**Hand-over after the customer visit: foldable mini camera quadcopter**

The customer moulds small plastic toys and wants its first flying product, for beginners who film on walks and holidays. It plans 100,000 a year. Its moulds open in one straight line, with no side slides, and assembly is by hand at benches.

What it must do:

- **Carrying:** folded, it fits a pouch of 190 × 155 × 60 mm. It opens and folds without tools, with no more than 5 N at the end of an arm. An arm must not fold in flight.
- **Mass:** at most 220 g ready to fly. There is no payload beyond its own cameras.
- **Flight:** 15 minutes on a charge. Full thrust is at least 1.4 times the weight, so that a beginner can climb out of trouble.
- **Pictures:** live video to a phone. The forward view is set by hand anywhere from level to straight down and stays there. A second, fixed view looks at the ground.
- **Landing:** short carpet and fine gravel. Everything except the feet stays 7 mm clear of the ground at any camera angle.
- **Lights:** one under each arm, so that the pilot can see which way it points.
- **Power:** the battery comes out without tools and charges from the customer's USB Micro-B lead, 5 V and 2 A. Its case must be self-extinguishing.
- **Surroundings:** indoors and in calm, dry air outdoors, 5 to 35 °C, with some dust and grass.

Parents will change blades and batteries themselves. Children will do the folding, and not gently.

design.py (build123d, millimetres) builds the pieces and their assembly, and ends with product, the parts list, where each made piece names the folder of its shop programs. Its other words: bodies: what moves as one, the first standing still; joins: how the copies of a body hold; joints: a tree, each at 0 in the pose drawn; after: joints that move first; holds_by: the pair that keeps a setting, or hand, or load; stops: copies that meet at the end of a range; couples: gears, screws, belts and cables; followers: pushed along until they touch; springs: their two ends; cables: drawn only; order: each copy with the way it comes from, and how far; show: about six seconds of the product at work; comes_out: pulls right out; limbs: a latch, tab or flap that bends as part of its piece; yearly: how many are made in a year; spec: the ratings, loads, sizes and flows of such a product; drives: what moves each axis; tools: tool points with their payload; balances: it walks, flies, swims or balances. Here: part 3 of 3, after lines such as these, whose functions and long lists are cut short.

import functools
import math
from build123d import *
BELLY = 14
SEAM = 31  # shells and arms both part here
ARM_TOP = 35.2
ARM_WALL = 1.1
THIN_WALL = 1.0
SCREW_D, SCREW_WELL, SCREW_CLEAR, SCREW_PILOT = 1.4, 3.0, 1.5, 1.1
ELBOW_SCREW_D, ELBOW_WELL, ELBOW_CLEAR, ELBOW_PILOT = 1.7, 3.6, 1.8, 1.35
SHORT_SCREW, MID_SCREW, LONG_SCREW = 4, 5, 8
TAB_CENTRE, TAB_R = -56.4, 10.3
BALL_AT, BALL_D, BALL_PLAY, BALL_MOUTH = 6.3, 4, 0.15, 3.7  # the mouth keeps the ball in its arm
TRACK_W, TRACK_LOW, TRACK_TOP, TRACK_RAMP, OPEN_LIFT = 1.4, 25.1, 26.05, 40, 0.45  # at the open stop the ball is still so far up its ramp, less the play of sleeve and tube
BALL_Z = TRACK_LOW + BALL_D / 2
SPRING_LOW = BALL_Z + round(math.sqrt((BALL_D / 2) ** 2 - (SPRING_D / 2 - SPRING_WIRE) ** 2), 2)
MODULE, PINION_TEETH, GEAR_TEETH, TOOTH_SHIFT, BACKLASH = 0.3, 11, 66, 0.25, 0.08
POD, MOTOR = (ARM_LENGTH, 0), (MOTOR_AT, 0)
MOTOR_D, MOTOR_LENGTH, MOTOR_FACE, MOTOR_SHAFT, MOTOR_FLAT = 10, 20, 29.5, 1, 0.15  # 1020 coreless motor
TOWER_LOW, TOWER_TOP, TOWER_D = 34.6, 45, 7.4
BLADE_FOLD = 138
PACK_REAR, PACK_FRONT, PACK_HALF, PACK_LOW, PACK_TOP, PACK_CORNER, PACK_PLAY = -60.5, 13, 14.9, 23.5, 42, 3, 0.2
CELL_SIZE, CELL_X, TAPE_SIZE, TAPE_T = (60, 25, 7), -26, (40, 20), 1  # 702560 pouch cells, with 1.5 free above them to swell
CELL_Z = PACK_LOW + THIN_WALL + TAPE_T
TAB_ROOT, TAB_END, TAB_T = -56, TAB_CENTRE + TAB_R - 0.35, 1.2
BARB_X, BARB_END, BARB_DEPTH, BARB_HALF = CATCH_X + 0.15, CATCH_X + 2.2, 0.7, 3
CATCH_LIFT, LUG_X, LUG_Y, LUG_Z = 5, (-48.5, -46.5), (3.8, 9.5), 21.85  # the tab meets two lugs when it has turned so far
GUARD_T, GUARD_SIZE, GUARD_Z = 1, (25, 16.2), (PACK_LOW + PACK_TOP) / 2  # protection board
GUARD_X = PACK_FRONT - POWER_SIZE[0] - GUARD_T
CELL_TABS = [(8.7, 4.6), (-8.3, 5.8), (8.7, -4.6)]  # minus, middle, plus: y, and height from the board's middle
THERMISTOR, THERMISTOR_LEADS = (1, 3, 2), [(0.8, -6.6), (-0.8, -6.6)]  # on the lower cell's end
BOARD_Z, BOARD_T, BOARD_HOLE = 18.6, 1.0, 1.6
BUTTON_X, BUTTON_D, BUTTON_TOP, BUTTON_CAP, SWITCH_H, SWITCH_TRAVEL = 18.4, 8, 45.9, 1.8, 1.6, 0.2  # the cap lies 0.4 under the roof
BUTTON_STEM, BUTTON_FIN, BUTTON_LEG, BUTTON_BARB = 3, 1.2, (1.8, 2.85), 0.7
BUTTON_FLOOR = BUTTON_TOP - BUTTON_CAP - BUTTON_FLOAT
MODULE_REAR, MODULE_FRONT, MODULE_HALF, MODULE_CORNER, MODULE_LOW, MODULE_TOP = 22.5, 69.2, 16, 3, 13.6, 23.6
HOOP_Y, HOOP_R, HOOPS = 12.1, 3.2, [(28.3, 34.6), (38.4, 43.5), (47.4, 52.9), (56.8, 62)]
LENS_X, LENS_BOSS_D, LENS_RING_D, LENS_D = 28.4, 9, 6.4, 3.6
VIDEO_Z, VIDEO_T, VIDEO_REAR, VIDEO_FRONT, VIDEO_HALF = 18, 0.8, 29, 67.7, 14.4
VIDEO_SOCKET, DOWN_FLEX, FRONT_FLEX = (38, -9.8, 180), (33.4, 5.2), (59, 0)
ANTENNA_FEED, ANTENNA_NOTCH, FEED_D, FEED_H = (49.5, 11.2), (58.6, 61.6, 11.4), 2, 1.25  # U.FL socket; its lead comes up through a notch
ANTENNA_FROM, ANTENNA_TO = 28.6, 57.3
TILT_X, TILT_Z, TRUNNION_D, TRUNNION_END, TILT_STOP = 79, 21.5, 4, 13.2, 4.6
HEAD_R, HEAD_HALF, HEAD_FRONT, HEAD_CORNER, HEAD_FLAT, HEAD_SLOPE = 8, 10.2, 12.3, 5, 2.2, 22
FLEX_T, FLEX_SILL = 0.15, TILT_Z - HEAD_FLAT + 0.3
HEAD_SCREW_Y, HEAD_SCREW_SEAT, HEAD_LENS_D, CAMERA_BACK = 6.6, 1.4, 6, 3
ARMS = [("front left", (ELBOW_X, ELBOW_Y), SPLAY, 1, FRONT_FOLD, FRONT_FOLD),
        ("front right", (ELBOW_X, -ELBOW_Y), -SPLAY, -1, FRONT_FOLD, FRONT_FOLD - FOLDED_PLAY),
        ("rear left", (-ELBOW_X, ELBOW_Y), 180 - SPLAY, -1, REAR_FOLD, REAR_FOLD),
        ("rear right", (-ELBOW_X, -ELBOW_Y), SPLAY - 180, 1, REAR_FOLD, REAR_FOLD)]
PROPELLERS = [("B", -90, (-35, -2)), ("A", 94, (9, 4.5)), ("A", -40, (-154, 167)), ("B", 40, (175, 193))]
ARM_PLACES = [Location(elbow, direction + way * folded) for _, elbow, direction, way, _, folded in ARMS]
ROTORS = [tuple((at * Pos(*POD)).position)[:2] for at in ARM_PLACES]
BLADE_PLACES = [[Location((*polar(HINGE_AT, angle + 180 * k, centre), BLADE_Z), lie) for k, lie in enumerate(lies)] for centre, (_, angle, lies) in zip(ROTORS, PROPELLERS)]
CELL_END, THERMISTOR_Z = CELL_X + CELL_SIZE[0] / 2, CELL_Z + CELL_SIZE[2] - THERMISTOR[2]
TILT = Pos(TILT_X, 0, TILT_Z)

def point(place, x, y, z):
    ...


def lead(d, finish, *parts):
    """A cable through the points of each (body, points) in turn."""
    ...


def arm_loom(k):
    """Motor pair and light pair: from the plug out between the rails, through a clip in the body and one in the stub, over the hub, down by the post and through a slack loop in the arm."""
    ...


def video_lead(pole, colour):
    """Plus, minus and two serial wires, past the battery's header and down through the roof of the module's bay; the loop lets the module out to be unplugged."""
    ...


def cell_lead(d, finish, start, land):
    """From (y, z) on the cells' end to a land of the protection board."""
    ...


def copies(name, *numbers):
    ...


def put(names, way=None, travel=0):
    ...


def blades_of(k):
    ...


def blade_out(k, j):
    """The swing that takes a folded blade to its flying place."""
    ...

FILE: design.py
def arm_steps(n):
    rings = [[f"Bearing outer ring-{m}", f"Bearing inner ring-{m}"] for m in (2 * n - 1, 2 * n)]
    return [{"group": f"motor {n}", "steps": [put([f"Motor-{n}", f"Motor shaft-{n}"]), put([f"Pinion-{n}"], UP, 8)]},
            {"group": f"spindle {n}", "steps": [put([f"Rotor shaft-{n}"]), put([f"Main gear-{n}"], UP, 25)]},
            {"group": f"cover {n}", "steps": [put([f"Arm cover-{n}"]), put(rings[0], DOWN, 10), put(rings[1], UP, 6), put([f"@spindle {n}"], DOWN, 25), put([f"Propeller hub-{n}"], UP, 10)]},
            {"group": f"arm {n}", "steps": [put([f"Arm-{n}"]), put([f"Light dome-{n}"], UP, 30), put([f"Light board-{n}"], UP, 20), put([f"@motor {n}"], UP, 32),
                                            put([f"Detent ball-{n}"], UP, 12), put([f"Detent spring-{n}"], UP, 10), put([f"@cover {n}"], UP, 15),
                                            put([f"Case screw-{n}", *copies("Shell screw", 2 * n - 1, 2 * n)], DOWN, 36), put([f"Foot pad-{n}"], DOWN, 5)]}]


def made(material, finish, **more):
    return {"material": material, "finish": finish, **more}


def bought(name, finish, material, grams, **more):
    return {"bought": name, "finish": finish, "material": material, "grams": grams, **more}


UP, DOWN, FOUR = [0, 0, 1], [0, 0, -1], (1, 2, 3, 4)
GREY, BLACK, DARK = "#c9d1cf plastic", "#202123 plastic", "#3a3e40 plastic"
MOTOR_NAME = "coreless brushed motor 1020 with a flat on its shaft, 7.4 V, 1.75 A, 44000 rpm at 2 mN m, two clockwise (red and blue) and two anticlockwise (white and black)"
BEARING_NAME = "ball bearing MR52ZZ 2 x 5 x 2.5"
SWITCH_NAME = "tactile switch B3U-1000P, 12 V 50 mA"
PIECES = {
    "Lower shell": made("ABS", GREY), "Upper shell": made("ABS", GREY), "Belly insert": made("ABS", BLACK), "Power button": made("ABS", GREY),
    "Arm": made("ABS", GREY), "Arm cover": made("ABS", GREY), "Light dome": made("PC", "#dde6ea plastic"), "Foot pad": made("foam", "black foam"),
    "Pinion": made("PA6", "white plastic"), "Main gear": made("acetal (POM)", "white plastic"), "Rotor shaft": made("stainless steel 304", "stainless steel"),
    "Propeller hub": made("ABS", DARK), "Blade clip": made("ABS", DARK), "Blade A": made("PP", DARK), "Blade B": made("PP", DARK),
    "Module housing": made("ABS", BLACK), "Head lower": made("ABS", BLACK), "Head upper": made("ABS", BLACK), "Label": made("PET", "white plastic"),
    "Battery tray": made("ABS V0", GREY), "Battery lid": made("ABS V0", GREY), "Catch cover": made("ABS V0", GREY), "Cell tape": made("foam", "black foam"),
    "Barometer ring": made("foam", "black foam"), "Barometer foam": made("foam", "black foam"), "Detent spring": made("spring steel", "steel"),
    "Flight board": made("FR4", BLACK), "Video board": made("FR4", BLACK), "Protection board": made("FR4", "green plastic"), "Light board": made("FR4", "white plastic"),
}
FRONT_OUT, REAR_OUT = ({f"{name} elbow": folded for name, *_, folded in arms} for arms in (ARMS[:2], ARMS[2:]))
ARMS_OUT = {**FRONT_OUT, **REAR_OUT}
BLADES_OUT = {f"{name} blade {j + 1}": blade_out(k, j) for k, (name, *_) in enumerate(ARMS) for j in (0, 1)}
SPIN = {"A": DOWN, "B": UP}

product = {
    "name": "Folding camera quadcopter",
    "yearly": 100000,
    "balances": True,
    "pieces": {
        **{name: {"folder": name.lower().replace(" ", "_"), **piece} for name, piece in PIECES.items()},
        "Motor": bought(MOTOR_NAME, "nickel", "steel", 7), "Motor shaft": bought(MOTOR_NAME, "steel", "steel", 0.13),
        "Bearing outer ring": bought(BEARING_NAME, "steel", "bearing steel 100Cr6", 0.13), "Bearing inner ring": bought(BEARING_NAME, "steel", "bearing steel 100Cr6", 0.06),
        "Cell": bought("lithium polymer pouch cell 702560, 3.7 V 1100 mAh 15 C", "aluminium", "lithium polymer", 23),
        "Switch": bought(SWITCH_NAME, "steel", "PA6", 0.02), "Switch plunger": bought(SWITCH_NAME, "black plastic", "PA6", 0.005),
        "Socket": bought("Pico-EZmate socket, 4 poles at 1.2 mm, 50 V 2.5 A", "black plastic", "PA6", 0.05),
        "Plug": bought("Pico-EZmate plug, 4 poles at 1.2 mm, 50 V 2.5 A", "white plastic", "PA6", 0.05),
        "Feed socket": bought("Pico-EZmate socket, 5 poles at 1.2 mm, 50 V 2.5 A", "black plastic", "PA6", 0.06),
        "Feed plug": bought("Pico-EZmate plug, 5 poles at 1.2 mm, 50 V 2.5 A", "white plastic", "PA6", 0.06),
        "Battery socket": bought("blade battery socket, 3 poles at 4 mm, twin gilt springs, 30 V 10 A", "black plastic", "PA6", 0.5),
        "Battery header": bought("blade battery header, right angle, 3 poles at 4 mm, gilt, 30 V 10 A", "black plastic", "PA6", 0.8),
        "Charge socket": bought("USB Micro-B socket, upright, 5 V 1.8 A", "nickel", "steel", 0.25),
        "Thermistor": bought("NTC thermistor 100k B4100 with leads", "black plastic", "epoxy", 0.03),
        "Front camera": bought("camera unit OV2640, 8 x 8 with M6 lens and 24-pole flex, 3.3 V 0.2 W", "black plastic", "PC", 0.9),
        "Downward camera": bought("camera unit GC0308, 6.5 x 6.5 with 24-pole flex, 3.3 V 0.1 W", "black plastic", "PC", 0.3),
        "Antenna": bought("sleeve antenna 2.4 GHz with coaxial lead", "black rubber", "brass", 1.2),
        "Antenna socket": bought("U.FL socket, 50 ohm", "gold", "brass", 0.02), "Antenna plug": bought("U.FL plug, 50 ohm", "gold", "brass", 0.04),
        "Detent ball": {"bought": f"BALL {BALL_D}"},
        "Friction ring": {"bought": "ORING 4x1"},
        "Shell screw": {"bought": f"TAPPING {SCREW_D}x{LONG_SCREW}"}, "Elbow screw": {"bought": f"TAPPING {ELBOW_SCREW_D}x{LONG_SCREW}"},
        "Case screw": {"bought": f"TAPPING {SCREW_D}x{MID_SCREW}"}, "Board screw": {"bought": f"TAPPING {SCREW_D}x{SHORT_SCREW}"},
    },
    "bodies": {
        "frame": ["Lower shell-1"],
        # The O-rings may slip on the head as well as on the cheeks
        "camera": ["Head lower-1", "Head upper-1", "Front camera-1", "Label-1", *copies("Friction ring", 1, 2), *copies("Case screw", 5, 6)],
        "battery": ["Battery tray-1", "Battery lid-1", "Catch cover-1", "Cell tape-1", "Cell-1", "Cell-2", "Thermistor-1", "Protection board-1", "Battery socket-1", "Charge socket-1"],
        "button": ["Power button-1"], "plunger": ["Switch plunger-1"],
        **{f"{name} arm": [*(f"{piece}-{n}" for piece in ("Arm", "Arm cover", "Light dome", "Light board", "Foot pad", "Motor", "Detent spring", "Case screw")),
                           *copies("Bearing outer ring", 2 * n - 1, 2 * n), *copies("Shell screw", 2 * n - 1, 2 * n)] for n, (name, *_) in zip(FOUR, ARMS)},
        **{f"{name} ball": [f"Detent ball-{n}"] for n, (name, *_) in zip(FOUR, ARMS)},
        **{f"{name} armature": [f"Motor shaft-{n}", f"Pinion-{n}"] for n, (name, *_) in zip(FOUR, ARMS)},
        **{f"{name} spindle": [*(f"{piece}-{n}" for piece in ("Rotor shaft", "Main gear", "Propeller hub", "Blade clip")),
                               *copies("Bearing inner ring", 2 * n - 1, 2 * n), *copies("Board screw", 2 * n - 1, 2 * n)] for n, (name, *_) in zip(FOUR, ARMS)},
        **{f"{name} vane {j + 1}": [copy] for k, (name, *_) in enumerate(ARMS) for j, copy in enumerate(blades_of(k))},
    },
    "joins": [
        ["Belly insert-1", "Lower shell-1", "glue"], ["Barometer ring-1", "Flight board-1", "glue"], ["Barometer foam-1", "Barometer ring-1", "glue"],
        *([copy, "Flight board-1", "solder"] for copy in ("Switch-1", "Battery header-1", *copies("Socket", *FOUR), "Feed socket-1")),
        *([copy, "Video board-1", "solder"] for copy in ("Socket-5", "Antenna socket-1")), *([copy, "Protection board-1", "solder"] for copy in ("Battery socket-1", "Charge socket-1")),
        *([f"Plug-{n}", f"Socket-{n}", "press"] for n in range(1, 6)), ["Feed plug-1", "Feed socket-1", "press"], ["Antenna plug-1", "Antenna socket-1", "press"],
        ["Downward camera-1", "Module housing-1", "glue"], ["Antenna-1", "Module housing-1", "glue"], ["Front camera-1", "Head lower-1", "glue"], ["Label-1", "Head lower-1", "glue"],
        # The lid is welded by ultrasound, and the bead that melts away is left out; the upper cell sticks by a film of tape
        ["Battery lid-1", "Battery tray-1", "weld"], ["Cell tape-1", "Battery tray-1", "glue"], ["Cell-1", "Cell tape-1", "glue"], ["Cell-2", "Cell-1", "glue"],
        ["Catch cover-1", "Battery tray-1", "glue"], ["Thermistor-1", "Cell-1", "glue"],
        *([f"{a}-{n}", f"{b}-{n}", how] for n in FOUR for a, b, how in (("Light dome", "Arm", "glue"), ("Light board", "Light dome", "glue"), ("Foot pad", "Arm", "glue"), ("Motor", "Arm", "press"),
                                                                         ("Pinion", "Motor shaft", "press"), ("Main gear", "Rotor shaft", "press"), ("Propeller hub", "Rotor shaft", "press"))),
        # The inner rings are only a push fit on the ground journal, shut in between gear and hub
        *([f"{a}-{m}", f"{b}-{(m + 1) // 2}", "press"] for m in range(1, 9) for a, b in (("Bearing outer ring", "Arm cover"), ("Bearing inner ring", "Rotor shaft"))),
    ],
    "joints": [
        *({"name": f"{name} elbow", "type": "hinge", "on": "frame", "moves": f"{name} arm", "at": [*elbow, SEAM], "axis": [0, 0, -way], "range": [folded - fold, folded],
           "holds_by": [f"Detent ball-{n}", "Lower shell-1"], **({"after": FRONT_OUT} if elbow[0] < 0 else {})} for n, (name, elbow, _, way, fold, folded) in zip(FOUR, ARMS)),
        *({"name": f"{name} detent", "type": "slide", "on": f"{name} arm", "moves": f"{name} ball", "at": point(at, BALL_AT, 0, BALL_Z), "axis": UP, "range": [-0.14, TRACK_TOP - TRACK_LOW + 0.1]}
          for (name, *_), at in zip(ARMS, ARM_PLACES)),
        *({"name": f"{name} rotor", "type": "hinge", "on": f"{name} arm", "moves": f"{name} spindle", "at": [*centre, TOWER_TOP], "axis": SPIN[hand], "after": ARMS_OUT}
          for (name, *_), centre, (hand, *_) in zip(ARMS, ROTORS, PROPELLERS)),
        *({"name": f"{name} motor", "type": "hinge", "on": f"{name} arm", "moves": f"{name} armature", "at": point(at, *MOTOR, MOTOR_FACE), "axis": SPIN[hand]}
          for (name, *_), at, (hand, *_) in zip(ARMS, ARM_PLACES, PROPELLERS)),
        *({"name": f"{name} blade {j + 1}", "type": "hinge", "on": f"{name} spindle", "moves": f"{name} vane {j + 1}", "at": at.position, "axis": UP, "holds_by": "load",
           "range": [blade_out(k, j) - BLADE_FOLD, blade_out(k, j) + BLADE_FOLD], "after": {**ARMS_OUT, f"{name} blade {2 - j}": blade_out(k, 1 - j)}}
          for k, (name, *_) in enumerate(ARMS) for j, at in enumerate(BLADE_PLACES[k])),
        {"name": "camera tilt", "type": "hinge", "on": "frame", "moves": "camera", "at": TILT.position, "axis": [0, 1, 0], "range": [0, 90], "holds_by": ["Friction ring-1", "Module housing-1"]},
        {"name": "battery slide", "type": "slide", "on": "frame", "moves": "battery", "at": [CELL_X, 0, SEAM], "axis": [-1, 0, 0], "range": [0, 76], "comes_out": True,
         "after": {"battery catch": CATCH_LIFT}, "holds_by": ["battery catch", "Lower shell-1"]},
        {"name": "power button", "type": "slide", "on": "frame", "moves": "button", "at": [BUTTON_X, 0, BUTTON_TOP], "axis": DOWN, "range": [0, SWITCH_TRAVEL], "holds_by": ["Power button-1", "Switch plunger-1"]},
        {"name": "switch", "type": "slide", "on": "frame", "moves": "plunger", "at": [BUTTON_X, 0, BOARD_Z + BOARD_T + SWITCH_H], "axis": DOWN, "range": [0, SWITCH_TRAVEL]},
    ],
    "limbs": [
        {"name": "battery catch", "of": "Battery tray-1", "box": [[TAB_ROOT + 0.8, -TAB_R - 0.2, BELLY], [BARB_END + 0.4, TAB_R + 0.2, PACK_LOW + THIN_WALL + 0.1]],
         "at": [TAB_ROOT, 0, PACK_LOW + 0.5], "axis": [0, -1, 0], "range": [0, CATCH_LIFT]},
        *({"name": f"{name} button leg", "of": "Power button-1", "box": [[-1.2, min(way * 1.6, way * 3.8), SEAM], [1.2, max(way * 1.6, way * 3.8), BUTTON_FLOOR]],
           "at": [0, way * sum(BUTTON_LEG) / 2, BUTTON_TOP - BUTTON_CAP], "axis": [-way, 0, 0], "range": [0, 3.6]} for name, way in (("left", 1), ("right", -1))),
    ],
    "followers": [*({"joint": f"{name} detent", "between": [f"Detent ball-{n}", "Lower shell-1"], "toward": -1} for n, (name, *_) in zip(FOUR, ARMS)),
                  {"joint": "switch", "between": ["Switch plunger-1", "Power button-1"], "toward": -1}],
    "springs": [{"copy": f"Detent spring-{n}", "from": [f"{name} ball", point(at, BALL_AT, 0, SPRING_LOW)], "to": [f"{name} arm", point(at, BALL_AT, 0, ARM_TOP - ARM_WALL)]}
                for n, (name, *_), at in zip(FOUR, ARMS, ARM_PLACES)],

    "stops": [
        *({"joint": f"{name} elbow", "at": end, "between": [f"Arm-{n}", "Lower shell-1"]} for n, (name, *_, fold, folded) in zip(FOUR, ARMS) for end in (folded - fold, folded)),
        {"joint": "camera tilt", "at": 0, "between": ["Head upper-1", "Lower shell-1"]}, {"joint": "camera tilt", "at": 90, "between": ["Head upper-1", "Lower shell-1"]},
        {"joint": "battery slide", "at": 0, "between": ["Battery tray-1", "Lower shell-1"]}, {"joint": "battery catch", "at": CATCH_LIFT, "between": ["battery catch", "Lower shell-1"]},
        *({"joint": "switch", "at": end, "between": ["Switch plunger-1", "Switch-1"]} for end in (0, SWITCH_TRAVEL)),
    ],
    "couples": [{"follows": f"{name} motor", "drive": f"{name} rotor", "ratio": -GEAR_TEETH / PINION_TEETH, "between": [f"Pinion-{n}", f"Main gear-{n}"]} for n, (name, *_) in zip(FOUR, ARMS)],
    # 2 mN m at 44,000 rpm through 6 : 1 at 90 % gives 10.8 mN m at 7,330 rpm, and about 0.8 N of thrust; the peak is that of the flight board's limit of 2.1 A
    "drives": [{"joint": f"{name} rotor", "by": [f"Motor-{n}", f"Motor shaft-{n}"], "rated": 0.0108, "peak": 0.013, "speed": 44000} for n, (name, *_) in zip(FOUR, ARMS)],
    "tools": [{"on": "Front camera-1", "at": [TILT_X + HEAD_FRONT, 0, TILT_Z], "payload_kg": 0}],
    # Rails
    #   7.4 V, 4.3 A in hover, 7.4 A at full power: two cells in series, 10 A fuse and protector on the protection board, blade socket and header, flight board
    #   5 V, 1.7 A, with the pack out: a USB lead in its nose; the charger on the protection board gives 8.4 V, 0.9 A and balances the cells
    #   3.3 V, 40 mA: regulator on the flight board, for controller, inertial sensor, barometer and receiver
    #   7.4 V, 0.3 A, switched: flight board, video lead on its five-pole plug, video board; its converter gives 3.3 V, 0.5 A to the video chip, and its regulators 2.8 V and 1.2 V to the cameras
    # Loads
    #   each motor, 1.75 A: its transistor, 3 A diode and shunt on the flight board, poles 1 and 2 of its arm's plug; the controller holds it to 2.1 A and cuts it when it stalls
    #   each light, 16 mA on a full pack: the light transistor, poles 3 and 4 of the same plug; light boards 1 and 2, in front, carry a white LED and 330 ohm, 3 and 4 a red one and 390 ohm
    #   thermistor on the cells: the middle blade to the controller, which lands a hot pack; on charge, the charger's input
    #   power button: a wake input of the controller, which also cuts the motors
    #   cameras: a flex each to the video board, whose sockets are parts of that board; antenna: its coaxial lead and U.FL plug to the video board
    "cables": [
        *(wire for k in range(4) for wire in arm_loom(k)),
        *(video_lead(pole, colour) for pole, colour in enumerate(("red", "black", "yellow", "white"))),
        *(cell_lead(0.3, "nickel", (CELL_TABS[land][0], CELL_Z + CELL_SIZE[2] * (cell + 0.5)), CELL_TABS[land]) for cell, land in ((1, 0), (1, 1), (0, 1), (0, 2))),
        *(lead(0.3, "copper", ("battery", [(CELL_END + THERMISTOR[0] / 2, y, THERMISTOR_Z - THERMISTOR[2] / 2), (CELL_END + 1.2, y, GUARD_Z + height + 1), (GUARD_X, y, GUARD_Z + height)])) for y, height in THERMISTOR_LEADS),
        # The front camera's flex has a loop behind the head, which it winds up as it tilts
        lead(FLEX_T, "#b8742a plastic", ("camera", [(TILT_X + CAMERA_BACK, 0, TILT_Z), (TILT_X - 4, 0, TILT_Z + 0.4), (TILT_X - HEAD_R + 0.5, 0, TILT_Z + 1.2)]),
             ("frame", [*((MODULE_FRONT + dx, 0, TILT_Z + dz) for dx, dz in ((0.8, 3), (0.5, 6), (-0.7, 7.2), (-1.9, 6), (-2, 2), (-2.4, -1))), (FRONT_FLEX[0] + 2.5, 0, VIDEO_Z + VIDEO_T + 0.6)])),
        lead(FLEX_T, "#b8742a plastic", ("frame", [(LENS_X, 3.25, 16.3), (LENS_X - 0.6, 5, 16.5), (LENS_X - 2, 5.6, 17.8), (LENS_X - 0.6, DOWN_FLEX[1], 19.3), (DOWN_FLEX[0] - 2.5, DOWN_FLEX[1], VIDEO_Z + VIDEO_T + 0.6)])),
        # The antenna's lead comes up through the board's notch, and is plugged in from above
        lead(0.8, "grey plastic", ("frame", [(ANTENNA_TO, HOOP_Y, MODULE_LOW), (58.4, HOOP_Y, MODULE_LOW + 0.2), (60.1, 12.4, 15.4), (60.6, 12.8, VIDEO_Z), (60.2, 12.9, 20.4), (58, 12.6, 22), (55.4, 11.6, 21.2),
                                             (ANTENNA_FEED[0] + 3.2, ANTENNA_FEED[1], VIDEO_Z + VIDEO_T + 1.7)])),
        # The antenna's whip lies over the grille
        lead(0.9, "white plastic", ("frame", [(ANTENNA_FROM, HOOP_Y, 13.2), (26.3, 12.4, 12.8), (22.7, 12.5, 12.6), (15.5, 10.2, 12.6), (8.4, 6.8, 12.7), (3.1, 4.3, 12.8)])),
    ],
    "order": [
        *(step for n in FOUR for step in arm_steps(n)),
        {"group": "flight board", "steps": [put(["Flight board-1"]), put([*copies("Socket", *FOUR), "Feed socket-1", "Battery header-1", "Barometer ring-1"], UP, 6), put(["Barometer foam-1"], UP, 6),
                                            put(["Switch-1", "Switch plunger-1"], UP, 20)]},
        {"group": "head", "steps": [put(["Head lower-1"]), put(["Front camera-1"], UP, 10), put(["Head upper-1"], UP, 10), put(copies("Case screw", 5, 6), UP, 14),
                                    put(["Friction ring-1"], [0, 1, 0], 6), put(["Friction ring-2"], [0, -1, 0], 6), put(["Label-1"], DOWN, 8)]},
        {"group": "video board", "steps": [put(["Video board-1"]), put(["Socket-5", "Antenna socket-1"], UP, 5)]},
        {"group": "module", "steps": [put(["Module housing-1"]), put(["Downward camera-1", "Antenna-1"], UP, 15), put(["@video board"], UP, 10), put(copies("Board screw", 13, 14, 15), UP, 12),
                                      put(["Plug-5", "Antenna plug-1"], UP, 8), put(["@head"], UP, 15)]},
        {"group": "protection board", "steps": [put(["Protection board-1"]), put(["Battery socket-1", "Charge socket-1"], [1, 0, 0], 6)]},
        {"group": "battery", "steps": [put(["Battery tray-1"]), put(["Catch cover-1", "Cell tape-1"], UP, 10), put(["Cell-1"], UP, 10), put(["Thermistor-1"], UP, 8), put(["Cell-2"], UP, 5),
                                       put(["@protection board"], UP, 18), put(["Battery lid-1"], UP, 14)]},
        {"group": "roof", "steps": [put(["Upper shell-1"]), put(["Power button-1"], UP, 30)]},
        put(["Lower shell-1"]), put(["Belly insert-1"], UP, 20), put(["@flight board"], UP, 20), put(copies("Board screw", 9, 10, 11, 12), UP, 20),
        put(["@module"], DOWN, 32), put(copies("Case screw", 7, 8), DOWN, 30),
        *(put([f"@arm {n}"], UP, 35) for n in FOUR), put([*copies("Plug", *FOUR), "Feed plug-1"], UP, 15),
        put(["@roof"], UP, 30), put([*copies("Shell screw", *range(9, 15)), *copies("Elbow screw", *FOUR)], DOWN, 40),
        *(put(blades_of(k), UP, 10) for k in range(4)), put(copies("Blade clip", *FOUR), UP, 8), put(copies("Board screw", *range(1, 9)), UP, 8),
        put(["@battery"], [-1, 0, 0], 90),
    ],
    "show": [
        {"move": FRONT_OUT, "seconds": 0.9}, {"move": REAR_OUT, "seconds": 0.9}, {"move": BLADES_OUT, "seconds": 0.6},
        {"move": {"camera tilt": 60}, "seconds": 0.6}, {"light": True, "seconds": 0.3},
        {"move": {f"{name} rotor": 2160 for name, *_ in ARMS}, "seconds": 3, "steady": True},
    ],
    "spec": {"grams": 186, "volts": 7.4, "watts": 32, "run_hours": 0.25},
}
